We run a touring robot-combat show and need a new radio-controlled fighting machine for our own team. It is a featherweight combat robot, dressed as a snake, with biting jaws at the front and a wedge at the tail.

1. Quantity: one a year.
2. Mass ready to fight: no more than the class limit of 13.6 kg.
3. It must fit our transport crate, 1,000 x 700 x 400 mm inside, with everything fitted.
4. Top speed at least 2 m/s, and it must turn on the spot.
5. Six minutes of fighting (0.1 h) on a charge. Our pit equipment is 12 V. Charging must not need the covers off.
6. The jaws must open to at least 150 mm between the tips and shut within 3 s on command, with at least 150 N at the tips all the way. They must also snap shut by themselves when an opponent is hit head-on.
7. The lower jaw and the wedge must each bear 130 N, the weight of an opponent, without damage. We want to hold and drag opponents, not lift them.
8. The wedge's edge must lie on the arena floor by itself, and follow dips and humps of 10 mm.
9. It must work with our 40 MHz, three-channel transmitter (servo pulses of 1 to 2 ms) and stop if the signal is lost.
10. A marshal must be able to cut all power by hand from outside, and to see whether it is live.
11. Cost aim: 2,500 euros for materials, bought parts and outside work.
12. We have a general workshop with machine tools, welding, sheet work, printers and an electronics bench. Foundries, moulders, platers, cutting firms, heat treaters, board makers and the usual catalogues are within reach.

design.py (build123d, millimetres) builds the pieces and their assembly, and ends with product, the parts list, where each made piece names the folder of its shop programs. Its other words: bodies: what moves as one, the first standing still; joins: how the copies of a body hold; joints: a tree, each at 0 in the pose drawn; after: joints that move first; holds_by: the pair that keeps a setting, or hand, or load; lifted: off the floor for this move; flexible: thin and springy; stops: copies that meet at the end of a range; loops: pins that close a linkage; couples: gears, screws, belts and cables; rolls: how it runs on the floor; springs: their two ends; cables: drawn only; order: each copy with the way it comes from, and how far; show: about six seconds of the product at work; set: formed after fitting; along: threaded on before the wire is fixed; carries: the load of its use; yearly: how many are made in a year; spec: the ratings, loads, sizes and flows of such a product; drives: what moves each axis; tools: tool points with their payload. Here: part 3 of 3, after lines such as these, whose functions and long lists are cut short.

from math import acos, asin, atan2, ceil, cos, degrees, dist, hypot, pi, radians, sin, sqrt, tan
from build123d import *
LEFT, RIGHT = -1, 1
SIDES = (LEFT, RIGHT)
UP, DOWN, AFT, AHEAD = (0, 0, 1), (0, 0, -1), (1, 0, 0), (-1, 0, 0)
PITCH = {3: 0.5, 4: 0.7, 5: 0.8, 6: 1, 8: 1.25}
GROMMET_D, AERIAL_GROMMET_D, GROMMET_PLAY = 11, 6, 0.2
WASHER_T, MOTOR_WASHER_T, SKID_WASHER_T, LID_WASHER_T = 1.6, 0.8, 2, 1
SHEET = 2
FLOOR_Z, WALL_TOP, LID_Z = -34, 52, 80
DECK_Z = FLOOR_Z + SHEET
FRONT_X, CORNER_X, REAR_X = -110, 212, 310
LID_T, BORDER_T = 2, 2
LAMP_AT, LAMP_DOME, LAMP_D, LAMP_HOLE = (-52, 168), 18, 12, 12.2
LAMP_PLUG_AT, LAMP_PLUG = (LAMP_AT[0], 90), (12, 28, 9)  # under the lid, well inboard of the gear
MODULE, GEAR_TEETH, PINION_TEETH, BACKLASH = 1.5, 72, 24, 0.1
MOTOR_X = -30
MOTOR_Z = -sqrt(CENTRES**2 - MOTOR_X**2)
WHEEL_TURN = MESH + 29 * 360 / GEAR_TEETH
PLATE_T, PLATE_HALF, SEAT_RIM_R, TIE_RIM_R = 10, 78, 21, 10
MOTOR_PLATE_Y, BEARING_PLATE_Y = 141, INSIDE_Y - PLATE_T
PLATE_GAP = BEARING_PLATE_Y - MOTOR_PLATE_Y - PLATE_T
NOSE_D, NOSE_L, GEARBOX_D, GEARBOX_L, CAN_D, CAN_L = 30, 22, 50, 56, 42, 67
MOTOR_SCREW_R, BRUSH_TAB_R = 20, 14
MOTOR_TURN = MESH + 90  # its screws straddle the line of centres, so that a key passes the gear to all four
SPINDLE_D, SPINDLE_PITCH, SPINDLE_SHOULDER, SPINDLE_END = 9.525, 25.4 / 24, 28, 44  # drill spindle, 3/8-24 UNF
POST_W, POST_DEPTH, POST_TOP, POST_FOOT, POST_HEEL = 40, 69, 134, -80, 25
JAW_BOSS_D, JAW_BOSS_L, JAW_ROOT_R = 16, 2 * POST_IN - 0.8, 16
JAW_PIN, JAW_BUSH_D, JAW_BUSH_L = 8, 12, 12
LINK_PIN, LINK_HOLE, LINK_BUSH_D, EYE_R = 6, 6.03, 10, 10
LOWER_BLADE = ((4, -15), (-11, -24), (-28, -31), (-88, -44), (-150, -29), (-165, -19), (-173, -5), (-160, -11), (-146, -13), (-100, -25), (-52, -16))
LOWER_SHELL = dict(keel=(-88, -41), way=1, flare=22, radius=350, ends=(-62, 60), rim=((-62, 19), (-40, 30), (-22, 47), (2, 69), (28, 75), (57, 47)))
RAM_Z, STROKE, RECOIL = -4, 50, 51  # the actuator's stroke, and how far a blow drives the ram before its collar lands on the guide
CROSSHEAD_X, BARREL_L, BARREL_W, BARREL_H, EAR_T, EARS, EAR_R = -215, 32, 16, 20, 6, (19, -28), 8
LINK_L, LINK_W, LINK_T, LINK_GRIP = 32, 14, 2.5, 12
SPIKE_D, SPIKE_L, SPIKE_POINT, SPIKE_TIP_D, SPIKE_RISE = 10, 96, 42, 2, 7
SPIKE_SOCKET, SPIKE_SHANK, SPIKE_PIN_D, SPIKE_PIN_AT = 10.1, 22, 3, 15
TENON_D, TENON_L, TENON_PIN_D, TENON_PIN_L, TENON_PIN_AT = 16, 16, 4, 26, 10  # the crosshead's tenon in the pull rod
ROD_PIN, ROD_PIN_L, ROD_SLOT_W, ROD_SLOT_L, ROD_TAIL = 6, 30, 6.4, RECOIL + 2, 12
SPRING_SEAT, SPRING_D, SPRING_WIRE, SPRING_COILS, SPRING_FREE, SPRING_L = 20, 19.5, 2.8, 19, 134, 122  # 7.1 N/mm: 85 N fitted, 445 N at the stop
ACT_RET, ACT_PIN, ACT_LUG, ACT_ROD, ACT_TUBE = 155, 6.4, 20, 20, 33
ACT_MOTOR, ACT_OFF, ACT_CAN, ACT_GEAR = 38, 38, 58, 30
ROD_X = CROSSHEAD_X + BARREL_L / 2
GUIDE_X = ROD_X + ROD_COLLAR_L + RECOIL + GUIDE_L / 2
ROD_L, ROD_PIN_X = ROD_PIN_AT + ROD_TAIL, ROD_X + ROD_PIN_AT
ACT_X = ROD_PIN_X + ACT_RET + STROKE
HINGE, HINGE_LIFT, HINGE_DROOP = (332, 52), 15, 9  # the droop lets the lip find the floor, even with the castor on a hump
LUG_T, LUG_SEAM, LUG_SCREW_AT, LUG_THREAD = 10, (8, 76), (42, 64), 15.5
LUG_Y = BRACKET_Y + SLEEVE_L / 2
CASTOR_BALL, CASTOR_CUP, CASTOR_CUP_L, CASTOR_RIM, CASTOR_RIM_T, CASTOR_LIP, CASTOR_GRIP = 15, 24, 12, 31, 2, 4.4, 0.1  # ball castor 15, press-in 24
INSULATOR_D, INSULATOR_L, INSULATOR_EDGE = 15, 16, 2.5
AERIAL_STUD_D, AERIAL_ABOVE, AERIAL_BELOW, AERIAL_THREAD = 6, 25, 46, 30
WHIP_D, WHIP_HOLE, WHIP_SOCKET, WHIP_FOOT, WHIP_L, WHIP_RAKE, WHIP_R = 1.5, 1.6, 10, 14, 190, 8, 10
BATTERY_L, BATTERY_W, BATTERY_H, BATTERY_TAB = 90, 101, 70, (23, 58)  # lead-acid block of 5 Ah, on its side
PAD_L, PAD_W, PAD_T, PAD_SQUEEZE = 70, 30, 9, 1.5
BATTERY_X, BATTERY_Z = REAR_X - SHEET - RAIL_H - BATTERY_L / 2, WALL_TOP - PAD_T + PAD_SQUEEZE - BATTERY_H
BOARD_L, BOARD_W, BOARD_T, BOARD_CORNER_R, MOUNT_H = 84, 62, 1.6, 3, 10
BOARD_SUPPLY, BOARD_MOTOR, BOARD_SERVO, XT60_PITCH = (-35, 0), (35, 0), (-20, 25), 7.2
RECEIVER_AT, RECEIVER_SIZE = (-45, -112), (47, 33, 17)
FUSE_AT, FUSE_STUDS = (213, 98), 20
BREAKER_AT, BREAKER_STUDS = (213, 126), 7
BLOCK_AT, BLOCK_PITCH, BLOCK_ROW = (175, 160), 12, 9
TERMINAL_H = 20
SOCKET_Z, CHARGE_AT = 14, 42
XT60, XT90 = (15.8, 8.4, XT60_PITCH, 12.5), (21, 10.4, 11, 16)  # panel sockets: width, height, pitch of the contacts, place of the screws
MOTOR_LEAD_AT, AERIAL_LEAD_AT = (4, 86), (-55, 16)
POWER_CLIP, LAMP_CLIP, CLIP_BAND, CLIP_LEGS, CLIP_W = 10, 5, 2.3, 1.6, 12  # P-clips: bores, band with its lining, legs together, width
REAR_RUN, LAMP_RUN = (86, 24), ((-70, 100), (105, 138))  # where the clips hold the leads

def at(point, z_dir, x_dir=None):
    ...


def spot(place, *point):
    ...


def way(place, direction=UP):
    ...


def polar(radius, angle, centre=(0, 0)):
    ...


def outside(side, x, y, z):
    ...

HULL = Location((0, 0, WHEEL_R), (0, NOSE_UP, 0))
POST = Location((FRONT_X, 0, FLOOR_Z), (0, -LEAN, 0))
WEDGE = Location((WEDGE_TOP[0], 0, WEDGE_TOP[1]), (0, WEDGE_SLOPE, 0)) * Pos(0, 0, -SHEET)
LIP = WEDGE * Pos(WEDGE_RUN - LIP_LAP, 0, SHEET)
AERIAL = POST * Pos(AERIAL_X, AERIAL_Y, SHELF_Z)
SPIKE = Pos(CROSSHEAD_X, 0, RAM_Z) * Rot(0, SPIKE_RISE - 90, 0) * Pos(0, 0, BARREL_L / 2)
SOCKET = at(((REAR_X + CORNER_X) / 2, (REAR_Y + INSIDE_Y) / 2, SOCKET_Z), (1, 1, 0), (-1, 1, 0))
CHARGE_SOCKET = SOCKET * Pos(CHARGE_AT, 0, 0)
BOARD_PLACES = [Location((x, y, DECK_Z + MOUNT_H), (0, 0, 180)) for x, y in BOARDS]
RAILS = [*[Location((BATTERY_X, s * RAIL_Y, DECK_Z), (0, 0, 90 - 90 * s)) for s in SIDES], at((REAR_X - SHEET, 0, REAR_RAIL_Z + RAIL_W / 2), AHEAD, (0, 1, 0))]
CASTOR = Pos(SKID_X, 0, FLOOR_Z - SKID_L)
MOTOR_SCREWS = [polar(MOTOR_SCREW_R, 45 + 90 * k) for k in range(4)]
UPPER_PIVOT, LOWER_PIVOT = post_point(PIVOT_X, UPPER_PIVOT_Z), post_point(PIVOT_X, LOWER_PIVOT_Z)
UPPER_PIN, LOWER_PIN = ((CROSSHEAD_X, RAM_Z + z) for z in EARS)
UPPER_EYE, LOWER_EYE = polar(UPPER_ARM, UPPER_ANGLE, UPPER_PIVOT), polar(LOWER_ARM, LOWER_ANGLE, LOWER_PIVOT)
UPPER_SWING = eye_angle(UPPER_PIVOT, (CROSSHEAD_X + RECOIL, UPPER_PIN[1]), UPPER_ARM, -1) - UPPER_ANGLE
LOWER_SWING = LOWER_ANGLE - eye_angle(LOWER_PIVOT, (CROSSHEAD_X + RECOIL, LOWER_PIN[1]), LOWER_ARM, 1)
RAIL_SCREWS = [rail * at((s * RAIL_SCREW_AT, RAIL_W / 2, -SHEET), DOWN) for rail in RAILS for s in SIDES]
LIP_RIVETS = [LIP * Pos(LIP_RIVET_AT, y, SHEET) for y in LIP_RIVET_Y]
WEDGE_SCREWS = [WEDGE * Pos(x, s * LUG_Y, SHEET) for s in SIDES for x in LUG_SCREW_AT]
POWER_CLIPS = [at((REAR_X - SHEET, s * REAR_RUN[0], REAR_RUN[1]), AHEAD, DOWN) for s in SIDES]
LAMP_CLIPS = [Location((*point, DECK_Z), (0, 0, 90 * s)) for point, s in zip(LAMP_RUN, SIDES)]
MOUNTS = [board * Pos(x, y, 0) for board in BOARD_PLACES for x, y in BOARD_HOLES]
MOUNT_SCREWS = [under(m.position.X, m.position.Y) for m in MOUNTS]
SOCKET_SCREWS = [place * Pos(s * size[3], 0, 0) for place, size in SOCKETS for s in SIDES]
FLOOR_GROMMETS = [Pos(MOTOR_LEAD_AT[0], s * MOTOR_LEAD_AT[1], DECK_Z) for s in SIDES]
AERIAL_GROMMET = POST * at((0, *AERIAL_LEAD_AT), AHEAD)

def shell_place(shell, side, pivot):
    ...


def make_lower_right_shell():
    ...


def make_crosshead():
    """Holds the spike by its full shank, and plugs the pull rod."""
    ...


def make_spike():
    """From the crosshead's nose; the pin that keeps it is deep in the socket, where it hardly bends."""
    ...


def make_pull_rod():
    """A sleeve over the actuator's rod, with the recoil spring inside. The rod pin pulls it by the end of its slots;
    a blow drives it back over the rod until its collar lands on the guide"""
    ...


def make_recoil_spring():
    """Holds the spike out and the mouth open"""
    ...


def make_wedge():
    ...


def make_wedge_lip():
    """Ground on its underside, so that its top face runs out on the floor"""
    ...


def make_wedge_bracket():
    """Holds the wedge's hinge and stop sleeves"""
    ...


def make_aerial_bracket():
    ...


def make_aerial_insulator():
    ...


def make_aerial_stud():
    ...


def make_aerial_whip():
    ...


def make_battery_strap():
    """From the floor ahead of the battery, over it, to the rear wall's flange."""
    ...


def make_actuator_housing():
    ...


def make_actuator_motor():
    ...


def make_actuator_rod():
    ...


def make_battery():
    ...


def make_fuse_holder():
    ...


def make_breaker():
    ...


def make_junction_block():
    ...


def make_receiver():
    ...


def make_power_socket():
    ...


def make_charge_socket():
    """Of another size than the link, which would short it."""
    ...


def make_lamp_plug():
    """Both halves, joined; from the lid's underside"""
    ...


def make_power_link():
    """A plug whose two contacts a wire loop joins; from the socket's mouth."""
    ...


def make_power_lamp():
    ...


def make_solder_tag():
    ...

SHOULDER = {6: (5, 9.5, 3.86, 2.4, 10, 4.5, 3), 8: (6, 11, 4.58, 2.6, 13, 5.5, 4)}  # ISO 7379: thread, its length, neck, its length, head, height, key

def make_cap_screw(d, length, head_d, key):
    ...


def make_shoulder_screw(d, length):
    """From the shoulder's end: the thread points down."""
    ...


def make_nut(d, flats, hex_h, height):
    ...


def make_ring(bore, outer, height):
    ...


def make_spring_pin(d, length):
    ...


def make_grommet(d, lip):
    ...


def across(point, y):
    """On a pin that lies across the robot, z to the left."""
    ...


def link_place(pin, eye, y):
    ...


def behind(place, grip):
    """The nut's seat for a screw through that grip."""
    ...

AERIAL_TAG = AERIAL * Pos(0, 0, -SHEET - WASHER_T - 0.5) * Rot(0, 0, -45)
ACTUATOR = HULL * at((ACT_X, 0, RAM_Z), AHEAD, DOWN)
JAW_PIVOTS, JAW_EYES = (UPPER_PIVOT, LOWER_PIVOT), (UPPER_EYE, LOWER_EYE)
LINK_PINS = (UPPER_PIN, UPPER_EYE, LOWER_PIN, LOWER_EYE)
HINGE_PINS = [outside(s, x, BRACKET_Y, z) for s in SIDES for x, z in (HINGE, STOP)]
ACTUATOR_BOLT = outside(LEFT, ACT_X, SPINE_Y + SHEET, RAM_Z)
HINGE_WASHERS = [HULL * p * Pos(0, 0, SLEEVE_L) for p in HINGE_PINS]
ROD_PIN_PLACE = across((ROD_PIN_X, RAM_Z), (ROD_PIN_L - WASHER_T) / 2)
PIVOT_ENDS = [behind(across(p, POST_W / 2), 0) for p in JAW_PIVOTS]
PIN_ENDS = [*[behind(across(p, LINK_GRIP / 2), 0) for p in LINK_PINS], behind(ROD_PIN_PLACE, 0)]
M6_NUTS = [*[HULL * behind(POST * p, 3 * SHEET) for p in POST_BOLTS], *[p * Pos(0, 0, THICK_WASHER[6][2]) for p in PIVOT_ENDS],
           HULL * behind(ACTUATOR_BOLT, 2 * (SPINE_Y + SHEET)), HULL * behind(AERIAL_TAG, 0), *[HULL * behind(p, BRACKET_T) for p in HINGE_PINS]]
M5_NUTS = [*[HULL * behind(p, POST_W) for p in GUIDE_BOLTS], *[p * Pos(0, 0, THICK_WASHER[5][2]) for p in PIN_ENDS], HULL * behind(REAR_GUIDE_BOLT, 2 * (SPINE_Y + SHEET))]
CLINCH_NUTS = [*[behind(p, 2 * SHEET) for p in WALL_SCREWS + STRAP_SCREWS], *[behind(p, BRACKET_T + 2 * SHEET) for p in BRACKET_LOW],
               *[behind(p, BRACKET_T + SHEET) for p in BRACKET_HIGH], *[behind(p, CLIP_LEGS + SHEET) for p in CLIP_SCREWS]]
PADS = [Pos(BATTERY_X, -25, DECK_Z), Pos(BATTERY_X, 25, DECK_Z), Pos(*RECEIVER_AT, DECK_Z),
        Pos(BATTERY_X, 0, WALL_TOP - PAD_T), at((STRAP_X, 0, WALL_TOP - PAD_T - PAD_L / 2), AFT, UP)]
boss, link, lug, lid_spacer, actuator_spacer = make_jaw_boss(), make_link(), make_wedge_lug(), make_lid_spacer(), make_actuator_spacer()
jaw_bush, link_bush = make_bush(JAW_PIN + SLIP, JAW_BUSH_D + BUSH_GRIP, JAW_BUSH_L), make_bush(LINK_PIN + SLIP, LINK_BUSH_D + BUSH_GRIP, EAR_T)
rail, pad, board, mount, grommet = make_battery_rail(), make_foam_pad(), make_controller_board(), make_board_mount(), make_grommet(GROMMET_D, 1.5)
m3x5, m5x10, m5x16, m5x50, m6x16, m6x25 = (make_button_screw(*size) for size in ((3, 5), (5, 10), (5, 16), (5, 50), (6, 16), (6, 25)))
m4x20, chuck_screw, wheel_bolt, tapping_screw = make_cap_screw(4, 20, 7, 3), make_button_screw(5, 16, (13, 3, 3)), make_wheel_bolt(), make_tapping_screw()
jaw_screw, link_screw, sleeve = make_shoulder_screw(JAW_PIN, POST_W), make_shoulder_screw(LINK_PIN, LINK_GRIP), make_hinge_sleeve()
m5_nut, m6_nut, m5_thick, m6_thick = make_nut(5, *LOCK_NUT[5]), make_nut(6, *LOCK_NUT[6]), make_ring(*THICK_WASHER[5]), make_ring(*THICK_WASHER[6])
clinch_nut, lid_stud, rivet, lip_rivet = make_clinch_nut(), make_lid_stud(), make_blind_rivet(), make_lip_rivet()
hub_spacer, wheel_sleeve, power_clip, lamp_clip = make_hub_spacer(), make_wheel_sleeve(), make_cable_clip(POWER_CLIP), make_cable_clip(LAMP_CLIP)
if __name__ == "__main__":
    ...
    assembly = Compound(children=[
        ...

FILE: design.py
        HULL * shell_place(LOWER_SHELL, RIGHT, LOWER_PIVOT) * make_lower_right_shell(),  # Lower right shell-1
        *[across(p, JAW_BOSS_L / 2) * boss for p in JAW_PIVOTS],  # Jaw boss
        *[across(p, y) * jaw_bush for p in JAW_PIVOTS for y in (JAW_BUSH_L - JAW_BOSS_L / 2, JAW_BOSS_L / 2)],  # Pivot bush
        *[across(p, POST_W / 2) * jaw_screw for p in JAW_PIVOTS],  # Pivot screw
        *[across(p, EAR_T / 2) * link_bush for p in JAW_EYES],  # Link bush
        *[link_place(*LINK_PINS[k:k + 2], y) * link for k in (0, 2) for y in (LINK_T - LINK_GRIP / 2, LINK_GRIP / 2)],  # Link
        *[across(p, LINK_GRIP / 2) * link_screw for p in LINK_PINS],  # Link screw
        across((CROSSHEAD_X, RAM_Z), 0) * make_crosshead(),  # Crosshead-1
        HULL * SPIKE * make_spike(),  # Spike-1
        across(polar(BARREL_L / 2 - SPIKE_PIN_AT, 180 - SPIKE_RISE, (CROSSHEAD_X, RAM_Z)), -BARREL_W / 2) * Rot(0, 0, 90) * make_spring_pin(SPIKE_PIN_D, BARREL_W),  # Spike pin-1
        across((ROD_X + TENON_PIN_AT, RAM_Z), -TENON_PIN_L / 2) * make_spring_pin(TENON_PIN_D, TENON_PIN_L),  # Tenon pin-1
        HULL * at((ROD_X, 0, RAM_Z), AFT, UP) * make_pull_rod(),  # Pull rod-1
        HULL * at((ROD_X + SPRING_SEAT, 0, RAM_Z), AFT, UP) * make_recoil_spring(),  # Recoil spring-1
        ROD_PIN_PLACE * make_shoulder_screw(ROD_PIN, ROD_PIN_L),  # Rod pin-1
        ROD_PIN_PLACE * Pos(0, 0, ROD_PIN_L - WASHER_T) * make_ring(6.4, 12, WASHER_T),  # Rod pin washer-1
        ACTUATOR * make_actuator_housing(),  # Actuator housing-1
        ACTUATOR * make_actuator_motor(),  # Actuator motor-1
        ACTUATOR * Pos(0, 0, STROKE) * make_actuator_rod(),  # Actuator rod-1
        *[HULL * outside(s, ACT_X, ACT_LUG / 2, RAM_Z) * actuator_spacer for s in SIDES],  # Actuator spacer
        HULL * ACTUATOR_BOLT * make_cap_screw(6, 60, 10, 5),  # Actuator bolt-1
        *[p * m6_thick for p in PIVOT_ENDS],  # Thick washer M6
        *[p * m5_thick for p in PIN_ENDS],  # Thick washer M5
        *[p * m6_nut for p in M6_NUTS],  # Lock nut M6
        *[p * m5_nut for p in M5_NUTS],  # Lock nut M5

        HULL * WEDGE * make_wedge(),  # Wedge-1
        HULL * LIP * make_wedge_lip(),  # Wedge lip-1
        *[HULL * p * lip_rivet for p in LIP_RIVETS],  # Lip rivet
        *[across(HINGE, s * LUG_Y + LUG_T / 2) * lug for s in SIDES],  # Wedge lug
        *[HULL * p * m5x16 for p in WEDGE_SCREWS],  # Wedge screw with thread lock
        HULL * make_wedge_bracket(),  # Wedge bracket-1
        *[HULL * p * sleeve for p in HINGE_PINS],  # Hinge sleeve
        *[p * Pos(0, 0, WASHER_T) * m6x25 for p in HINGE_WASHERS],  # Hinge screw

        HULL * POST * make_aerial_bracket(),  # Aerial bracket-1
        HULL * AERIAL * make_aerial_insulator(),  # Aerial insulator-1
        HULL * AERIAL * Pos(0, 0, INSULATOR_L) * make_aerial_stud(),  # Aerial stud-1
        HULL * AERIAL * Pos(0, 0, INSULATOR_L + AERIAL_ABOVE - WHIP_SOCKET) * make_aerial_whip(),  # Aerial whip-1
        HULL * AERIAL * Pos(0, 0, -SHEET - WASHER_T) * make_ring(6.4, 12, WASHER_T),  # Aerial washer-1
        HULL * AERIAL_TAG * make_solder_tag(),  # Solder tag-1

        HULL * Pos(BATTERY_X, 0, BATTERY_Z) * make_battery(),  # Battery-1
        *[HULL * p * rail for p in RAILS],  # Battery rail
        *[HULL * p * tapping_screw for p in RAIL_SCREWS],  # Rail screw
        HULL * make_battery_strap(),  # Battery strap-1
        *[HULL * p * pad for p in PADS],  # Foam pad
        *[HULL * p * board for p in BOARD_PLACES],  # Controller board
        *[HULL * p * Pos(0, 0, -MOUNT_H) * mount for p in MOUNTS],  # Board mount
        *[HULL * p * m3x5 for p in MOUNT_SCREWS + [m * Pos(0, 0, BOARD_T) for m in MOUNTS] + SOCKET_SCREWS],  # Small screw
        HULL * Pos(*RECEIVER_AT, DECK_Z + PAD_T) * make_receiver(),  # Receiver-1
        HULL * Pos(*FUSE_AT, DECK_Z) * make_fuse_holder(),  # Fuse holder-1
        HULL * Pos(*BREAKER_AT, DECK_Z) * make_breaker(),  # Jaw breaker-1
        HULL * Pos(*BLOCK_AT, DECK_Z) * make_junction_block(),  # Junction block-1
        HULL * SOCKET * Pos(0, 0, -SHEET) * make_power_socket(),  # Power socket-1
        HULL * SOCKET * Pos(0, 0, 9 - SHEET) * make_power_link(),  # Power link-1
        HULL * CHARGE_SOCKET * Pos(0, 0, -SHEET) * make_charge_socket(),  # Charge socket-1
        HULL * Pos(*LAMP_AT, LID_Z + LID_T) * make_power_lamp(),  # Power lamp-1
        HULL * behind(Pos(*LAMP_AT, LID_Z), 0) * make_nut(LAMP_D, 18, 6, 6),  # Lamp nut-1
        HULL * Pos(*LAMP_PLUG_AT, LID_Z) * make_lamp_plug(),  # Lamp plug-1
        *[HULL * p * power_clip for p in POWER_CLIPS],  # Power clip
        *[HULL * p * lamp_clip for p in LAMP_CLIPS],  # Lamp clip
        *[HULL * p * grommet for p in FLOOR_GROMMETS],  # Grommet
        HULL * AERIAL_GROMMET * make_grommet(AERIAL_GROMMET_D, 1),  # Aerial grommet-1
    ])


# ---------------------------------------------------------------- the product

BLACK, SLATE, TYRE, COPPER = "#2c3736 paint", "#3f4a4e paint", "#404b4e plastic", "#c98a4e paint"
ALLOY_SHEET, ALLOY, HARD_ALLOY, STEEL = "aluminium 5052-H32", "aluminium 6061-T6", "aluminium 7075-T6", "mild steel S235"
PLATE_STEEL, TOUGH_STEEL = "structural steel S355", "alloy steel 42CrMo4"  # the last as bar sold hardened and tempered
GEARMOTOR = ("robot gearmotor of the drill pattern, no clutch, four M4 holes in its face, RS-775 brushed motor with suppression capacitors and planetary gearbox 15:1, "
             "12 V, 570 rpm, 0.9 N m rated, 3.6 N m and 25 A at stall")
BALL_CASTOR = "ball castor 15, press-in 24, steel ball, 50 kg"
LINEAR_ACTUATOR = "electric linear actuator 12 V, 750 N, 20 mm/s, 5 A, stroke 50, self-locking, with end switches"


def thread(male, d, start, end, pitch=None):
    return {"male": male, "d": d, "pitch": pitch or PITCH[d], "from": list(start), "to": list(end)}


def made(material, finish, *names, **more):
    return {name: {"folder": name.lower().replace(" ", "_"), "material": material, "finish": finish, **more} for name in names}


def unit(name, material, finish, grams, *threads):
    return {"bought": name, "material": material, "finish": finish, "grams": grams, **({"threads": list(threads)} if threads else {})}


def panel_socket_threads(size):
    return [thread(False, 3, (s * size[3], 0, 0), (s * size[3], 0, -4)) for s in SIDES]


def shoulder_screw(d, length, grams):
    m, thread_l, _, neck_l = SHOULDER[d][:4]
    return unit(f"shoulder screw {d} x {length}, M{m}, ISO 7379, 12.9, unplated", "alloy steel 12.9", "oiled steel", grams, thread(True, m, (0, 0, -neck_l), (0, 0, -thread_l)))


def copies(name, *numbers):
    """Two numbers give the run from one to the other."""
    return [f"{name}-{k}" for k in (range(numbers[0], numbers[1] + 1) if len(numbers) == 2 else numbers)]


def world(x, y, z):
    return [round(v, 3) for v in spot(HULL, x, y, z)]


def heading(direction):
    return [round(v, 5) for v in way(HULL, tuple(direction)).normalized()]


def put(names, direction, travel):
    return {"put": [names] if isinstance(names, str) else names, "from": heading(direction), "travel": travel}


def put_along(names, first, first_way, second, second_way):
    return {"put": names, "path": [[round(travel * v, 3) for v in heading(direction)] for travel, direction in ((first, first_way), (second, second_way))]}


def lead(d, finish, *corners):
    """A cable along straight runs in the hull, bent at four diameters where they allow."""
    corners = [Vector(c) for c in corners]
    points = [(corners[0], corners[1] - corners[0])]
    for k in range(1, len(corners) - 1):
        before, after = corners[k] - corners[k - 1], corners[k + 1] - corners[k]
        reach = 4 * d * tan(radians(before.get_angle(after)) / 2)
        reach = min(reach, before.length * (0.95 if k == 1 else 0.49), after.length * (0.95 if k == len(corners) - 2 else 0.49))
        points += [(corners[k] - before.normalized() * reach, before), (corners[k] + after.normalized() * reach, after)]
    points.append((corners[-1], corners[-1] - corners[-2]))
    return {"d": d, "finish": finish, "through": [["hull", world(*p), heading(v)] for p, v in points]}


def jumper(d, finish, start, height, *rest):
    """From one upright terminal to another, running level at that height past the points between."""
    *between, end = rest
    return lead(d, finish, start, (*start[:2], height), *[(*p, height) for p in between], (*end[:2], height), end)


def board_pad(k, centre, offset=0):
    return tuple(spot(BOARD_PLACES[k], centre[0], centre[1] + offset, BOARD_T))


def block_stud(k, pole):
    return BLOCK_AT[0] + k * BLOCK_PITCH, BLOCK_AT[1] - pole * BLOCK_ROW, DECK_Z + TERMINAL_H


def above(terminal, height):
    return (*terminal[:2], height)


def rear_run(k, pole, finish, start, height, *between):
    """To a board on the left, through the two clips on the rear wall; the four leads lie in a square."""
    outward = WIRE / 2 if k == 2 else -WIRE / 2
    x, y, z, pad = REAR_X - SHEET - POWER_CLIP / 2 - CLIP_BAND + outward, REAR_RUN[0] + 20 + outward, REAR_RUN[1] - pole * WIRE / 2, SUPPLY_PADS[k][pole == MINUS]
    return lead(WIRE, finish, start, above(start, height), *[(*p, height) for p in between], (x, y, z), (x, -y, z), above(pad, z), pad)


def lamp_tail(pole, finish):
    """Taut under the lid, from the lamp to its plug."""
    (x, y, z), (end_y, end_z) = LAMP_TAGS[pole == MINUS], (LAMP_PLUG_AT[1] + LAMP_PLUG[1] / 2, LID_Z - LAMP_PLUG[2] / 2)
    return lead(LAMP_WIRE, finish, (x, y, z), (x, y - 24, z), (x, end_y + 14, end_z), (x, end_y, end_z))


def lamp_run(pole, finish):
    """From the plug, too short to reach the gear, then along the floor inboard of the motor plate."""
    x, y, top = LAMP_TAGS[pole == MINUS][0], LAMP_PLUG_AT[1] - LAMP_PLUG[1] / 2, LID_Z - LAMP_PLUG[2] / 2
    stud, z, run_y = block_stud(-2, pole), DECK_Z + LAMP_CLIP / 2 + CLIP_BAND - pole * LAMP_WIRE / 2, MOTOR_PLATE_Y - 5.5
    (front_x, front_y), (rear_x, rear_y) = LAMP_RUN
    return lead(LAMP_WIRE, finish, (x, y, top), (x, y - 14, top), (x - 20, y - 10, 30), (front_x - 22 - 2 * pole, front_y - 6, 0), (front_x - 18 - 2 * pole, front_y, z),
                (front_x + 20, front_y, z), (0, run_y, z), (PLATE_HALF, run_y, z), (rear_x - 12, rear_y, z), (rear_x + 14 + 2 * pole, rear_y, z),
                (133, stud[1] - 4, 0), above(stud, 0), stud)


def motor_lead(side, k, pole, finish):
    """From the board through the floor, and along the motor to its brush tab.
    The motors face opposite ways, so the left one's leads are crossed in their plug: ahead on either board is then jaws first."""
    x, y, z = board_pad(k, BOARD_MOTOR, side * pole * XT60_PITCH / 2)
    height = 13 if (side, pole) == (LEFT, MINUS) else 8
    hole_x, hole_y = MOTOR_LEAD_AT[0], side * MOTOR_LEAD_AT[1] - pole * 1.9
    tab_x, tab_z = polar(3, MOTOR_TURN, polar(side * pole * BRUSH_TAB_R, MOTOR_TURN + 90, (MOTOR_X, MOTOR_Z)))
    tab_y, run_z = side * (MOTOR_PLATE_Y - GEARBOX_L - CAN_L - 6), MOTOR_Z + 5 + side * pole * 4
    return lead(WIRE, finish, (x, y, z), (x, y, height), (hole_x, hole_y, height), (hole_x, hole_y, run_z), (MOTOR_X + 26, side * 40, run_z),
                (MOTOR_X + 26, tab_y, run_z), (tab_x + 8, tab_y, tab_z - 1), (tab_x, tab_y, tab_z))


def servo_lead(k, socket, height, *between):
    x, y, z = RECEIVER_AT[0] + RECEIVER_SIZE[0] / 2 + 4, RECEIVER_AT[1] + 9 * socket, DECK_Z + PAD_T + 10
    end = board_pad(k, BOARD_SERVO)
    return lead(2, "orange plastic", (x, y, z), (x + 10, y, z), (x + 10, y, height), *[(*p, height) for p in between], (*end[:2], height), end)


WIRE, LAMP_WIRE, RED, DARK = 3.6, 2.4, "red plastic", "black plastic"  # thin-wall vehicle wire, 4 and 1.5 mm2
PLUS, MINUS = 1, -1
BATTERY_TABS = [(BATTERY_X + s * BATTERY_TAB[0], BATTERY_W / 2 + 5, BATTERY_Z + BATTERY_TAB[1]) for s in SIDES]
FUSE_ENDS = [(FUSE_AT[0] + s * FUSE_STUDS, FUSE_AT[1], DECK_Z + TERMINAL_H) for s in SIDES]
BREAKER_ENDS = [(BREAKER_AT[0] + s * BREAKER_STUDS, BREAKER_AT[1], DECK_Z + TERMINAL_H) for s in SIDES]
SOCKET_CUPS = [[tuple(spot(SOCKET, s * XT60_PITCH / 2, 0, -SHEET - z)) for z in (9, reach)] for s, reach in ((-1, 26), (1, 24))]

CHARGE_CUPS = [[tuple(spot(CHARGE_SOCKET, s * XT90[2] / 2, 0, -SHEET - z)) for z in (9, reach)] for s, reach in ((-1, 23), (1, 21))]
LAMP_TAGS = [(LAMP_AT[0] + 3 * s, LAMP_AT[1] - 1.4, LID_Z + LID_T - 17.5) for s in SIDES]
SUPPLY_PADS = [[board_pad(k, BOARD_SUPPLY, pole * XT60_PITCH / 2) for pole in (PLUS, MINUS)] for k in range(3)]
GLAND, JAW_PAD = (ACT_X - 4, 0, RAM_Z + ACT_OFF), board_pad(2, BOARD_MOTOR)
ACROSS, FROM_LEFT, FROM_RIGHT = [0, 1, 0], (0, -1, 0), (0, 1, 0)
NOSE_OUT, QUARTER_OUT = tuple(way(POST, AHEAD)), (1, 1, 0)
POST_UP, POST_DOWN = tuple(way(POST)), tuple(way(POST, DOWN))
CLINCH_HOSTS = ["Front wall-1"] * 4 + ["Floor-1"] * 4 + ["Rear wall-1"] * 4 + ["Floor-1", "Rear wall-1"] + (["Floor-1"] * 2 + ["Rear wall-1"] * 2) * 2
STUD_HOSTS = ["Left wall-1", "Right wall-1"] * 3 + ["Rear wall-1"] * 2
WHEEL_NAMES = ("left wheel", "right wheel")


def sheet_with_nuts(host):
    nuts = [put(f"Clinch nut-{k + 1}", way(CLINCH_NUTS[k]), 4) for k, name in enumerate(CLINCH_HOSTS) if name == host]
    studs = [put(f"Lid stud-{k + 1}", DOWN, 18) for k, name in enumerate(STUD_HOSTS) if name == host]
    return {"group": host[:-2].lower(), "steps": [{"put": [host]}, *nuts, *studs]}


def drive_steps(k):
    """Each drive is built on the bench, and slides in from its side. The bearings are pressed onto the axle by their inner rings, and slide into the plates."""
    side, name = SIDES[k], ("left", "right")[k]
    out, inward = (0, side, 0), (0, -side, 0)
    inner, outer = ([f"Bearing inner ring-{2 * k + j}", f"Bearing outer ring-{2 * k + j}"] for j in (1, 2))
    return [
        {"group": f"{name} axle", "steps": [{"put": [f"Axle-{k + 1}"]}, put(f"Gear key-{k + 1}", KEY_WAY, 8), put(f"Gear-{k + 1}", out, 130),
                                            put(f"Gear circlip-{k + 1}", out, 110), put(inner, inward, 12), put(outer, out, 100)]},
        {"group": f"{name} drive", "steps": [
            {"put": [f"{name.capitalize()} motor plate-1"]}, put([f"Gearmotor-{k + 1}", f"Gearmotor spindle-{k + 1}"], inward, 50),
            put(copies("Motor washer", 4 * k + 1, 4 * k + 4), out, 5), put(copies("Motor screw", 4 * k + 1, 4 * k + 4), out, 25),
            put(f"Pinion-{k + 1}", out, 20), put(f"Pinion screw-{k + 1}", out, 20),
            put(copies("Drive spacer", 2 * k + 1, 2 * k + 2), out, 10), put([f"Spacer screw-{4 * k + j}" for j in (1, 3)], inward, 20),
            put(f"@{name} axle", out, 50), put(f"Bearing plate-{k + 1}", out, 100)]},
        put(f"@{name} drive", out, 200), put(copies("Hull screw with thread lock", 19 + 2 * k, 20 + 2 * k), DOWN, 15),
        sheet_with_nuts(f"{name.capitalize()} wall-1"), put(f"@{name} wall", out, 110),
        put([f"Hull screw with thread lock-{4 * n + 2 * k + j}" for n in range(3) for j in (1, 2)] + [f"Spacer screw-{4 * k + j}" for j in (2, 4)], out, 20),
        put(f"Grommet-{k + 1}", UP, 10), put(f"Motor guard-{k + 1}", DOWN, 80), put(copies("Guard screw", 4 * k + 1, 4 * k + 4), UP, 16)]


def jaw_steps(k):
    name = ("Upper", "Lower")[k]
    return [
        {"group": f"{name.lower()} jaw", "steps": [
            {"put": [f"{name} jaw blade-1"]}, put(f"Jaw boss-{k + 1}", FROM_LEFT, 25), put(f"{name} left shell-1", FROM_LEFT, 20), put(f"{name} right shell-1", FROM_RIGHT, 20),
            put(f"Pivot bush-{2 * k + 1}", FROM_LEFT, 15), put(f"Pivot bush-{2 * k + 2}", FROM_RIGHT, 15), put(f"Link bush-{k + 1}", FROM_LEFT, 8)]},
        put(f"@{name.lower()} jaw", AHEAD, 150), put(f"Pivot screw-{k + 1}", FROM_LEFT, 55), put(f"Thick washer M6-{k + 1}", FROM_RIGHT, 14), put(f"Lock nut M6-{5 + k}", FROM_RIGHT, 14),
        put(f"Link-{2 * k + 1}", FROM_LEFT, 10), put(f"Link-{2 * k + 2}", FROM_RIGHT, 10),
        put(copies("Link screw", 2 * k + 1, 2 * k + 2), FROM_LEFT, 22), put(copies("Thick washer M5", 2 * k + 1, 2 * k + 2), FROM_RIGHT, 11),
        put(copies("Lock nut M5", 2 * k + 3, 2 * k + 4), FROM_RIGHT, 11)]


def wheel_steps(k):
    out = (0, SIDES[k], 0)
    return [put(f"Hub spacer-{k + 1}", out, 90), put(f"Hub key-{k + 1}", KEY_WAY, 8), put(f"Wheel hub-{k + 1}", out, 85), put(f"Hub circlip-{k + 1}", out, 55),
            put(f"Wheel-{k + 1}", out, 90), put(copies("Wheel sleeve", 2 * k + 1, 2 * k + 2), out, 65),
            put(copies("Washer", 2 * k + 1, 2 * k + 2), out, 25), put(copies("Wheel bolt", 2 * k + 1, 2 * k + 2), out, 80), put(f"Axle cap-{k + 1}", out, 25)]


def hinge_steps(k):
    """The lugs are hinged while they lie open; the wedge goes on after, from above."""
    out, inward = (0, SIDES[k], 0), (0, -SIDES[k], 0)
    return [put(copies("Hinge sleeve", 2 * k + 1, 2 * k + 2), out, 15), put(f"Wedge lug-{k + 1}", out, 15), put(copies("Washer", 2 * k + 5, 2 * k + 6), out, 5),
            put(copies("Hinge screw", 2 * k + 1, 2 * k + 2), out, 28), put(copies("Lock nut M6", 2 * k + 9, 2 * k + 10), inward, 12)]


def wheel_body(k):
    pairs = [name for piece in ("Bearing inner ring", "Wheel sleeve", "Washer", "Wheel bolt") for name in copies(piece, 2 * k + 1, 2 * k + 2)]
    return [f"{piece}-{k + 1}" for piece in ("Wheel", "Axle cap", "Wheel hub", "Hub key", "Hub circlip", "Hub spacer", "Axle", "Gear", "Gear key", "Gear circlip")] + pairs


def jaw_body(k, name):
    return [f"{name} jaw blade-1", f"{name} left shell-1", f"{name} right shell-1", f"Jaw boss-{k + 1}", f"Link bush-{k + 1}", *copies("Pivot bush", 2 * k + 1, 2 * k + 2)]


def link_body(k):
    return [*[name for piece in ("Link", "Link screw", "Thick washer M5") for name in copies(piece, 2 * k + 1, 2 * k + 2)], *copies("Lock nut M5", 2 * k + 3, 2 * k + 4)]


def pin_at(point):
    return world(point[0], 0, point[1])


KEY_WAY = (cos(radians(WHEEL_TURN)), 0, sin(radians(WHEEL_TURN)))
UNIT_THREADS = [thread(False, 5, (s * FUSE_STUDS, 0, 0), (s * FUSE_STUDS, 0, 10)) for s in SIDES]
RATIO = GEAR_TEETH / PINION_TEETH
LOWER_GRIP = [a + b for a, b in zip(LOWER_PIVOT, LOWER_BLADE[8])]

product = {
    "name": "Two-wheeled featherweight combat robot with jaws and wedge",
    "yearly": 1,
    "pieces": {
        **made(ALLOY_SHEET, BLACK, "Floor", "Front wall", "Left wall", "Right wall", "Rear wall", "Wedge bracket"),
        **made(ALLOY_SHEET, "aluminium", "Left spine", "Right spine", "Battery strap"),
        **made(ALLOY_SHEET, SLATE, "Aerial bracket"),
        **made(ALLOY_SHEET, COPPER, "Wedge"),
        **made(PLATE_STEEL, COPPER, "Wedge lip"),
        **made(PLATE_STEEL, SLATE, "Left post cheek", "Right post cheek", "Upper jaw blade", "Lower jaw blade"),
        **made(STEEL, SLATE, "Jaw boss", "Upper left shell", "Upper right shell", "Lower left shell", "Lower right shell"),
        **made(STEEL, "blackened steel", "Link"),
        **made(TOUGH_STEEL, "steel", "Spike"),
        **made("spring steel", "oiled steel", "Recoil spring"),
        **made(TOUGH_STEEL, "oiled steel", "Axle"),
        **made("steel C45", "oiled steel", "Pinion", "Hinge sleeve"),
        **made(HARD_ALLOY, "aluminium", "Gear"),
        **made(HARD_ALLOY, "black anodised aluminium", "Pull rod", "Crosshead"),
        **made(ALLOY, "aluminium", "Left motor plate", "Right motor plate", "Bearing plate", "Drive spacer", "Wheel hub", "Hub spacer", "Wheel sleeve", "Actuator spacer", "Wedge lug"),
        **made("PC", "#cfae35 plastic", "Lid"),
        **made("cork", "#b89070 cork", "Lid border"),
        **made("PA6", "white plastic", "Lid spacer"),
        **made("HDPE", "black plastic", "Skid", "Battery rail"),
        **made("PA12", "#9ca4a4 plastic", "Motor guard"),
        **made("acetal (POM)", "black plastic", "Rod guide", "Rear guide"),
        **made("acetal (POM)", "#d2502a plastic", "Aerial insulator"),
        **made("brass C360", "brass", "Aerial stud"),
        **made("stainless spring steel 301", "stainless steel", "Aerial whip"),
        **made("foam", "black foam", "Foam pad"),
        **made("FR4", "green", "Controller board"),
        "Wheel": unit("ride-on tractor wheel 270 x 80, blow-moulded, bore 12", "HDPE", TYRE, 750),
        "Axle cap": unit("push-on axle cap 12", "PA6 and spring steel", "#d98a3c plastic", 2),
        "Gearmotor": unit(GEARMOTOR, "steel and PA6-GF30", "zinc steel", 600, *[thread(False, 4, (*p, 0), (*p, -10)) for p in MOTOR_SCREWS]),
        "Gearmotor spindle": unit(GEARMOTOR, "steel", "blackened steel", 40, thread(True, SPINDLE_D, (0, 0, SPINDLE_SHOULDER), (0, 0, SPINDLE_END), SPINDLE_PITCH),
                                  thread(False, 5, (0, 0, SPINDLE_END), (0, 0, SPINDLE_END - 18))),
        "Pinion screw": unit("drill chuck retaining screw M5 x 16, left-hand", "steel", "blackened steel", 4, thread(True, 5, (0, 0, 0), (0, 0, -16))),
        "Actuator housing": unit(LINEAR_ACTUATOR, "aluminium and zinc", "aluminium", 400),
        "Actuator motor": unit(LINEAR_ACTUATOR, "steel", "black paint", 273),
        "Actuator rod": unit(LINEAR_ACTUATOR, "stainless steel", "chrome", 217),
        "Battery": unit("sealed lead-acid battery 12 V 5 Ah, 90 x 70 x 106", "ABS and lead", "dark grey plastic", 1650),
        "Fuse holder": unit("bolt-down fuse holder with MIDI fuse 40 A 32 V", "PA6", "black plastic", 30, *UNIT_THREADS),
        "Jaw breaker": unit("self-resetting thermal circuit breaker 12 V 10 A, two studs", "PA6", "black plastic", 22, *UNIT_THREADS),
        "Junction block": unit("junction block, two bus bars of five screws, 100 A", "PA6 and brass", "black plastic", 65, *UNIT_THREADS),
        "Receiver": unit("radio control receiver 40 MHz, 3 channels, 5 V, with fail-safe", "ABS", "black plastic", 22),
        "Power socket": unit("XT60E panel socket 60 A", "PA6", "yellow plastic", 7, *panel_socket_threads(XT60)),
        "Charge socket": unit("XT90E-F panel socket 90 A, shrouded", "PA6", "yellow plastic", 12, *panel_socket_threads(XT90)),
        "Power link": unit("XT60 removable link 60 A, the main switch", "PA6", "red plastic", 8),
        "Power lamp": unit("LED pilot lamp M12x1, 12 V 0.2 W, white dome", "PC", "white plastic", 8, thread(True, LAMP_D, (0, 0, 0), (0, 0, -14), 1)),
        "Lamp nut": {"bought": "ISO4035 M12x1"},
        "Lid mesh": unit("nylon mesh 0.6 thick, openings 1 mm, cut and folded", "PA6", "black plastic", 20),
        "Lamp plug": unit("two-pole latching plug and socket for wire, keyed, 9 A", "PA6", "white plastic", 4),
        "Castor cup": unit(BALL_CASTOR, "zinc steel", "zinc steel", 35.4),
        "Castor ball": unit(BALL_CASTOR, "bearing steel", "chrome", 13.8),
        "Board mount": unit("rubber buffer 8 x 10, M3 tapped at both ends", "steel and rubber", "black rubber", 1.5, thread(False, 3, (0, 0, 0), (0, 0, 4.2)), thread(False, 3, (0, 0, MOUNT_H), (0, 0, MOUNT_H - 4.2))),
        "Grommet": {**unit("rubber grommet for an 11 mm hole, 11 x 8, 2 mm panel", "rubber", "black rubber", 0.5), "flexible": True},
        "Aerial grommet": {**unit("rubber grommet for a 6 mm hole, 6 x 4, 2 mm panel", "rubber", "black rubber", 0.15), "flexible": True},
        "Power clip": unit("cushioned cable clip for a bundle of 10 mm, M5 hole", "zinc steel", "black paint", 6.5),
        "Lamp clip": unit("cushioned cable clip for a bundle of 5 mm, M5 hole", "zinc steel", "black paint", 4.8),
        "Solder tag": unit("solder tag M6", "brass", "tin", 0.5),
        "Pivot bush": unit("sintered bronze bush 8 x 12 x 12", "sintered bronze SINT-A50, oil-soaked", "bronze, brass-coloured", 5),
        "Link bush": unit("sintered bronze bush 6 x 10 x 6", "sintered bronze SINT-A50, oil-soaked", "bronze, brass-coloured", 2),
        "Gear key": unit("parallel key DIN6885 A 5 x 5 x 16, steel C45", "steel C45", "bright steel", 2.9),
        "Hub key": unit("parallel key DIN6885 A 4 x 4 x 20, steel C45", "steel C45", "bright steel", 2.4),
        "Gear circlip": {**unit("shaft circlip DIN 471 15 x 1, groove 14.3 x 1.1", "spring steel", "blackened spring steel", 0.7), "flexible": True},
        "Hub circlip": {**unit("shaft circlip DIN 471 12 x 1, groove 11.5 x 1.1", "spring steel", "blackened spring steel", 0.5), "flexible": True},
        "Tenon pin": unit("slotted spring pin ISO 8752 4 x 26, heavy duty, 11.24 kN", "spring steel", "oiled spring steel", 1.5),
        "Spike pin": unit("slotted spring pin ISO 8752 3 x 16, heavy duty, 6.32 kN", "spring steel", "oiled spring steel", 0.5),
        "Thick washer M5": unit("thick washer DIN 7349 M5, 15 x 2, zinc steel", "mild steel", "zinc steel", 2.4),
        "Thick washer M6": unit("thick washer DIN 7349 M6, 17 x 3, zinc steel", "mild steel", "zinc steel", 4.6),
        "Lid washer": unit("large or penny washer ISO7093 M5, 15 x 1, zinc steel", "mild steel", "zinc steel", 1.2),
        "Washer": unit("large or penny washer ISO7093 M6, 18 x 1.6, zinc steel", "mild steel", "zinc steel", 2.8),
        "Skid washer": unit("large or penny washer ISO7093 M8, 24 x 2, zinc steel", "mild steel", "zinc steel", 6.2),
        "Blind rivet": {**unit("blind rivet ISO 15977 4 x 8, dome head, grip 3 to 5", "aluminium AlMg3.5", "aluminium", 0.7), "set": True},
        "Lip rivet": {**unit("blind rivet ISO 15978 4 x 8, countersunk head, grip 3 to 5", "aluminium AlMg3.5", "aluminium", 0.6), "set": True},
        "Rod pin": shoulder_screw(ROD_PIN, ROD_PIN_L, 10.4),
        "Pivot screw": shoulder_screw(JAW_PIN, POST_W, 23),
        "Link screw": shoulder_screw(LINK_PIN, LINK_GRIP, 6.4),
        "Bearing inner ring": {"bought": "BEARING 6001"}, "Bearing outer ring": {"bought": "BEARING 6001"},
        # Screws in metal threads without a lock nut are set with medium thread lock; the lid's are locked by their nylon spacers.
        "Hull screw with thread lock": {"bought": "ISO7380 M5x10"}, "Spacer screw": {"bought": "ISO7380 M5x16"}, "Lid screw": {"bought": "ISO7380 M5x16"},
        "Wedge screw with thread lock": {"bought": "ISO7380 M5x16"}, "Rear guide bolt": {"bought": "ISO7380 M5x60"}, "Lid stud": {"bought": "STUD M5x16"},
        "Guide bolt": {"bought": "ISO7380 M5x50", "finish": "blackened steel"}, "Post bolt": {"bought": "ISO7380 M6x16", "finish": "blackened steel"},
        "Skid screw": {"bought": "ISO7380 M8x25"}, "Small screw": {"bought": "ISO7380 M3x5"}, "Motor screw": {"bought": "ISO4762 M4x20"},
        "Actuator bolt": {"bought": "ISO4762 M6x60"}, "Wheel bolt": {"bought": "ISO4017 M6x50"}, "Guard screw": {"bought": "TAPPING 4.2x13"}, "Rail screw": {"bought": "TAPPING 4.2x13"},
        "Lock nut M5": {"bought": "ISO7040 M5"}, "Lock nut M6": {"bought": "ISO7040 M6"}, "Clinch nut": {"bought": "CLINCH M5"},
        "Hinge screw": {"bought": "ISO7380 M6x25"}, "Rod pin washer": {"bought": "ISO7089 M6"}, "Motor washer": {"bought": "ISO7089 M4"}, "Aerial washer": {"bought": "NYLON M6"},
    },
    "bodies": {
        "hull": ["Floor-1"],
        **{name: wheel_body(k) for k, name in enumerate(WHEEL_NAMES)},
        **{f"{name} pinion": [f"Gearmotor spindle-{k}", f"Pinion-{k}", f"Pinion screw-{k}"] for k, name in ((1, "left"), (2, "right"))},
        "actuator rod": ["Actuator rod-1", "Rod pin-1", "Rod pin washer-1", "Thick washer M5-5", "Lock nut M5-7"],
        "ram": ["Pull rod-1", "Recoil spring-1", "Crosshead-1", "Spike-1", "Spike pin-1", "Tenon pin-1"],
        "upper jaw": jaw_body(0, "Upper"), "lower jaw": jaw_body(1, "Lower"),
        "upper links": link_body(0), "lower links": link_body(1),
        "wedge": ["Wedge-1", "Wedge lip-1", *copies("Wedge lug", 1, 2), *copies("Lip rivet", 1, 4), *copies("Wedge screw with thread lock", 1, 4)],
        "castor ball": ["Castor ball-1"],
    },
    "joins": [
        # Spring pins grip by their own spring, and clinch nuts and studs by the metal that they displace: all are drawn at the size of their holes
        *[[f"Clinch nut-{k + 1}", host, "press"] for k, host in enumerate(CLINCH_HOSTS)],
        *[[f"Lid stud-{k + 1}", host, "press"] for k, host in enumerate(STUD_HOSTS)],
        *[[f"Bearing inner ring-{k + 1}", f"Axle-{k // 2 + 1}", "press"] for k in range(4)],
        *[[f"Axle cap-{k}", f"Axle-{k}", "press"] for k in (1, 2)], ["Castor cup-1", "Skid-1", "press"],
        # MIG-welded jaws
        *[[piece, f"{name} jaw blade-1", "weld"] for k, name in ((1, "Upper"), (2, "Lower")) for piece in (f"{name} left shell-1", f"{name} right shell-1", f"Jaw boss-{k}")],
        *[[f"Pivot bush-{k + 1}", f"Jaw boss-{k // 2 + 1}", "press"] for k in range(4)],
        ["Link bush-1", "Upper jaw blade-1", "press"], ["Link bush-2", "Lower jaw blade-1", "press"],
        *[[pin, piece, "press"] for pin, pinned in (("Tenon pin-1", "Pull rod-1"), ("Spike pin-1", "Spike-1")) for piece in ("Crosshead-1", pinned)],
        ["Aerial whip-1", "Aerial stud-1", "solder"], ["Lid border-1", "Lid-1", "glue"], ["Lamp plug-1", "Lid-1", "glue"], ["Lid mesh-1", "Lid-1", "glue"],
        ["Power link-1", "Power socket-1", "press"],  # a plug that its sprung contacts hold and a hand pulls out
        *[[f"Foam pad-{k}", "Floor-1", "glue"] for k in (1, 2, 3)], *[[f"Foam pad-{k}", "Battery strap-1", "glue"] for k in (4, 5)], ["Receiver-1", "Foam pad-3", "glue"],
    ],
    "joints": [
        *[{"name": name, "type": "hinge", "on": "hull", "moves": name, "at": world(0, s * (MOTOR_PLATE_Y + PLATE_T + PLATE_GAP / 2), 0), "axis": [0, -1, 0]} for name, s in zip(WHEEL_NAMES, SIDES)],
        *[{"name": f"{name} pinion", "type": "hinge", "on": "hull", "moves": f"{name} pinion", "at": world(MOTOR_X, s * (MOTOR_PLATE_Y + NOSE_L / 2), MOTOR_Z), "axis": [0, -1, 0]} for name, s in zip(("left", "right"), SIDES)],
        {"name": "castor ball", "type": "hinge", "on": "hull", "moves": "castor ball", "at": world(*spot(CASTOR, 0, 0, -CASTOR_RIM_T)), "axis": [0, -1, 0]},
        {"name": "bite", "type": "slide", "on": "hull", "moves": "actuator rod", "at": world(ROD_PIN_X + STROKE + ACT_ROD, 0, RAM_Z), "axis": heading(AFT), "range": [0, STROKE], "after": {"recoil": 0}},
        # Bite and recoil share the ram's one travel: the collar lands on the guide when they add up to RECOIL.
        {"name": "recoil", "type": "slide", "on": "actuator rod", "moves": "ram", "at": world(GUIDE_X, 0, RAM_Z), "axis": heading(AFT), "range": [0, RECOIL], "after": {"bite": 0}},
        {"name": "upper jaw", "type": "hinge", "on": "hull", "moves": "upper jaw", "at": pin_at(UPPER_PIVOT), "axis": [0, -1, 0], "range": [0, ceil(10 * UPPER_SWING) / 10]},
        {"name": "lower jaw", "type": "hinge", "on": "hull", "moves": "lower jaw", "at": pin_at(LOWER_PIVOT), "axis": ACROSS, "range": [0, ceil(10 * LOWER_SWING) / 10]},
        {"name": "upper links", "type": "hinge", "on": "ram", "moves": "upper links", "at": pin_at(UPPER_PIN), "axis": ACROSS},
        {"name": "lower links", "type": "hinge", "on": "ram", "moves": "lower links", "at": pin_at(LOWER_PIN), "axis": ACROSS},
        {"name": "wedge", "type": "hinge", "on": "hull", "moves": "wedge", "at": pin_at(HINGE), "axis": [0, -1, 0], "range": [-HINGE_DROOP, HINGE_LIFT], "holds_by": "load",
         "lifted": True},  # it droops only over a hollow, or with the tail off the floor
    ],
    "loops": [{"between": ["upper links", "upper jaw"], "at": pin_at(UPPER_EYE), "axis": ACROSS},
              {"between": ["lower links", "lower jaw"], "at": pin_at(LOWER_EYE), "axis": ACROSS}],
    "stops": [*[{"joint": "wedge", "at": end, "between": ["Wedge lug-1", "Hinge sleeve-2"]} for end in (-HINGE_DROOP, HINGE_LIFT)],
              {"joint": "recoil", "at": 0, "between": ["Pull rod-1", "Rod pin-1"]}, {"joint": "recoil", "at": RECOIL, "between": ["Pull rod-1", "Rod guide-1"]}],
    "springs": [{"copy": "Recoil spring-1", "from": ["ram", world(ROD_X + SPRING_SEAT, 0, RAM_Z)], "to": ["actuator rod", world(ROD_X + SPRING_SEAT + SPRING_L, 0, RAM_Z)]}],
    "couples": [{"follows": f"{name} pinion", "drive": f"{name} wheel", "ratio": -RATIO, "between": [f"Pinion-{k}", f"Gear-{k}"]} for k, name in ((1, "left"), (2, "right"))],
    # The boards limit each motor's current. A wheel has its peak only when it drives the robot jaws first; the other way, and so in braking from a charge,
    # it gives 3 N m at most, so that the two cannot lift the tail against the weight's 7 N m. The actuator is held to its rated 5 A, and so to 750 N.
    "drives": [
        *[{"joint": name, "by": [f"Gearmotor-{k + 1}", f"Gearmotor spindle-{k + 1}"], "rated": 2.5, "peak": 10, "speed": 570 / RATIO * 6} for k, name in enumerate(WHEEL_NAMES)],
        {"joint": "bite", "by": ["Actuator housing-1", "Actuator rod-1"], "rated": 750, "peak": 750, "speed": 20},
    ],
    # The bite is 410 N at the tips when wide open, and 180 N from half shut on; the tips end 5 mm past each other, the lower one ahead.
    "tools": [{"on": "Lower jaw blade-1", "at": pin_at(LOWER_GRIP), "payload_kg": 0}],  # it holds and drags an opponent that stays on the floor, and carries nothing
    "rolls": {"along": [-1, 0, 0], "wheels": [[name, f"Wheel-{k + 1}"] for k, name in enumerate(WHEEL_NAMES)]},
    # Supply: one rail of 12 V from the battery, 5 Ah, through the 40 A fuse and the removable link (the main switch, which cuts all) to the junction block.
    #   Charge socket: between the fuse and the link, so that the battery is charged with the link out and the lid on.
    #   Left and right drive: boards 1 and 2 (a MOSFET bridge and a shunt each), 6 A running, 11 A with the tyre slipping, 25 A for two seconds,
    #     then 6 A until the motor has cooled; 7.5 A astern; XT60 plugs, 4 mm2 wire.
    #   Jaw actuator: board 3, which limits it to 5 A and stops pushing after a second of stall; the 10 A breaker guards its twin lead; its end switches are inside it.
    #   Power lamp: 20 mA from the junction block through a plug under the lid, in 1.5 mm2 wire, so that a short blows the main fuse first.
    # 5 V, 0.1 A, from the boards' regulators feeds the receiver, whose three servo leads carry the pulses.
    # Each board's controller is loaded through its ISP header with controller.c, and brakes the motor when the pulses stop.
    "cables": [
        lead(WIRE, RED, BATTERY_TABS[1], (BATTERY_TABS[1][0], FUSE_AT[1], BATTERY_TABS[1][2]), FUSE_ENDS[1]),
        lead(WIRE, RED, FUSE_ENDS[0], above(FUSE_ENDS[0], SOCKET_Z), (215, 108, SOCKET_Z), *SOCKET_CUPS[0][::-1]),
        lead(WIRE, RED, *SOCKET_CUPS[1], above(block_stud(2, PLUS), SOCKET_Z), block_stud(2, PLUS)),
        lead(WIRE, DARK, BATTERY_TABS[0], (BATTERY_TABS[0][0], FUSE_AT[1], BATTERY_TABS[0][2]), above(block_stud(2, MINUS), BATTERY_TABS[0][2]), block_stud(2, MINUS)),
        lead(WIRE, RED, *CHARGE_CUPS[0], (212, 140, 25), (184, 106, 25), FUSE_ENDS[0]),
        lead(WIRE, DARK, *CHARGE_CUPS[1], block_stud(2, MINUS)),
        jumper(WIRE, RED, block_stud(-1, PLUS), 8, SUPPLY_PADS[1][0]),
        jumper(WIRE, DARK, block_stud(-1, MINUS), 14, (146, 135), SUPPLY_PADS[1][1]),
        rear_run(0, PLUS, RED, block_stud(0, PLUS), 46, (255, 116)), rear_run(0, MINUS, DARK, block_stud(0, MINUS), 52, (255, 122)),
        jumper(WIRE, RED, block_stud(1, PLUS), 4, BREAKER_ENDS[0]),
        rear_run(2, PLUS, RED, BREAKER_ENDS[1], 3, (270, 122)), rear_run(2, MINUS, DARK, block_stud(1, MINUS), 41, (260, 130)),
        *[motor_lead(s, k, pole, finish) for k, s in enumerate(SIDES) for pole, finish in ((PLUS, RED), (MINUS, DARK))],
        lead(5, DARK, GLAND, (JAW_PAD[0], 0, GLAND[2]), above(JAW_PAD, GLAND[2]), JAW_PAD),
        servo_lead(0, 0, 2, (30, -118)),
        servo_lead(1, 1, 48, (20, -60), (20, 60)),
        servo_lead(2, -1, 16, (60, -136), (160, -150)),
        lamp_tail(PLUS, RED), lamp_tail(MINUS, DARK), lamp_run(PLUS, RED), lamp_run(MINUS, DARK),
        lead(1.5, DARK, *[tuple(p) for p in (spot(AERIAL_TAG, 15, 0, 0.25), spot(AERIAL_TAG, 21, 0, 0.25), spot(POST, -8, *AERIAL_LEAD_AT), spot(POST, 20, *AERIAL_LEAD_AT))],
             (-84, -100, -12), (-84, RECEIVER_AT[1], -18), (RECEIVER_AT[0] - RECEIVER_SIZE[0] / 2, RECEIVER_AT[1], -18)),
    ],
    "order": [
        {"put": ["Floor-1"]}, *sheet_with_nuts("Floor-1")["steps"][1:],
        put(["Left spine-1", "Right spine-1", *copies("Battery rail", 1, 2)], UP, 30), put(copies("Blind rivet", 5, 12), DOWN, 15), put(copies("Rail screw", 1, 4), DOWN, 15),
        sheet_with_nuts("Front wall-1"), put("@front wall", AHEAD, 40), put(copies("Blind rivet", 1, 4), DOWN, 15), put("Aerial grommet-1", NOSE_OUT, 10),
        {"group": "skid", "steps": [{"put": ["Skid-1"]}, put(["Castor cup-1", "Castor ball-1"], DOWN, 15)]},
        put("@skid", DOWN, 20), put("Skid washer-1", UP, 25), put("Skid screw-1", UP, 35),
        sheet_with_nuts("Rear wall-1"), put("@rear wall", AFT, 140), put(copies("Blind rivet", 13, 16), AFT, 15),
        put("Battery rail-3", AHEAD, 30), put(copies("Rail screw", 5, 6), AFT, 15),
        {"group": "post", "steps": [{"put": ["Rod guide-1"]}, put("Left post cheek-1", FROM_LEFT, 20), put("Right post cheek-1", FROM_RIGHT, 20),
                                    put("Aerial bracket-1", FROM_LEFT, 20), put(copies("Blind rivet", 17, 18), FROM_LEFT, 15),
                                    put(copies("Guide bolt", 1, 2), FROM_LEFT, 55), put(copies("Lock nut M5", 1, 2), FROM_RIGHT, 12)]},
        put("@post", AHEAD, 60), put(copies("Post bolt", 1, 4), NOSE_OUT, 20), put(copies("Lock nut M6", 1, 4), way(POST, AFT), 12),
        put("Rear guide-1", UP, 110), put("Rear guide bolt-1", FROM_LEFT, 65), put("Lock nut M5-8", FROM_RIGHT, 12),
        {"group": "ram", "steps": [{"put": ["Pull rod-1"]}, put("Crosshead-1", AHEAD, 20), put("Spike-1", way(SPIKE), 30), put(["Tenon pin-1", "Spike pin-1"], FROM_LEFT, 30),
                                   put("Recoil spring-1", AFT, 150)]},
        put("@ram", AHEAD, 170), put_along(["Actuator housing-1", "Actuator motor-1", "Actuator rod-1"], 30, AFT, 120, UP),
        put("Rod pin washer-1", FROM_LEFT, 15), put("Rod pin-1", FROM_LEFT, 55), put("Thick washer M5-5", FROM_RIGHT, 15), put("Lock nut M5-7", FROM_RIGHT, 15),
        put(copies("Actuator spacer", 1, 2), UP, 60), put("Actuator bolt-1", FROM_LEFT, 65), put("Lock nut M6-7", FROM_RIGHT, 12),
        *drive_steps(0), *drive_steps(1), *jaw_steps(0), *jaw_steps(1),
        {"group": "aerial", "steps": [{"put": ["Aerial stud-1"]}, put("Aerial whip-1", POST_UP, 15)]},
        put("Aerial insulator-1", POST_UP, 10), put("@aerial", POST_UP, 50), put("Aerial washer-1", POST_DOWN, 32), put("Solder tag-1", POST_DOWN, 32), put("Lock nut M6-8", POST_DOWN, 32),
        put("Wedge bracket-1", AFT, 20), put(copies("Hull screw with thread lock", 15, 18), AFT, 15),
        *hinge_steps(0), *hinge_steps(1),
        {"group": "wedge", "steps": [{"put": ["Wedge-1"]}, put("Wedge lip-1", way(LIP), 15), put(copies("Lip rivet", 1, 4), way(LIP), 15)]},
        put("@wedge", way(WEDGE), 120), put(copies("Wedge screw with thread lock", 1, 4), way(WEDGE), 20),
        put(copies("Lamp clip", 1, 2), UP, 120), put(copies("Hull screw with thread lock", 29, 30), UP, 15),
        put_along(copies("Power clip", 1, 2), 30, AHEAD, 100, UP), put_along(copies("Hull screw with thread lock", 31, 32), 30, AHEAD, 100, UP),
        put_along(["Power socket-1", "Charge socket-1"], 32, (-1, -1, 0), 100, UP), put(copies("Small screw", 25, 28), QUARTER_OUT, 10),
        put([*copies("Board mount", 1, 12), "Fuse holder-1", "Jaw breaker-1", "Junction block-1", *copies("Foam pad", 1, 3)], UP, 120),
        put([*copies("Small screw", 1, 12), *copies("Hull screw with thread lock", 23, 28)], DOWN, 12),
        put([*copies("Controller board", 1, 3), "Receiver-1"], UP, 110), put(copies("Small screw", 13, 24), UP, 10),
        {"group": "strap", "steps": [{"put": ["Battery strap-1"]}, put("Foam pad-4", DOWN, 80), put("Foam pad-5", FROM_LEFT, 35)]},
        put("Battery-1", UP, 120), put("@strap", UP, 110), put(copies("Hull screw with thread lock", 13, 14), UP, 15),
        *wheel_steps(0), *wheel_steps(1),
        {"group": "lid", "steps": [{"put": ["Lid-1"]}, put("Lid border-1", UP, 10), put("Power lamp-1", UP, 25), put("Lamp nut-1", DOWN, 20), put("Lamp plug-1", DOWN, 10), put("Lid mesh-1", DOWN, 10)]},
        put(copies("Lid spacer", 1, 8), UP, 40), put("@lid", UP, 80), put(copies("Lid washer", 1, 8), UP, 10), put(copies("Lid screw", 1, 8), UP, 20),
        put("Power link-1", QUARTER_OUT, 15),
    ],
    "show": [{"move": {"roll": 400}, "seconds": 0.7}, {"move": {"recoil": RECOIL, "bite": 0}, "seconds": 0.2}, {"move": {"recoil": 0, "bite": 0}, "seconds": 0.3},
             {"move": {"bite": STROKE, "recoil": 0}, "seconds": 2.5}, {"move": {"roll": -100, "wedge": HINGE_LIFT}, "seconds": 0.8},
             {"move": {"bite": 0, "recoil": 0, "roll": 0, "wedge": 0}, "seconds": 2.5}],
    "carries": [{"on": ["Wedge-1"], "newtons": 130}],  # an opponent of its own class
    "spec": {"grams": 12000, "volts": 12, "run_hours": 0.1,
             "loads": [{"on": "Lower jaw blade-1", "newtons": 130, "way": [0, 0, -1], "at": pin_at(LOWER_GRIP)}],
             "work": [{"drive": "bite", "by": "motor", "out": "upper jaw", "travel": 35, "newtons": 20000, "rated": 750}]},
}
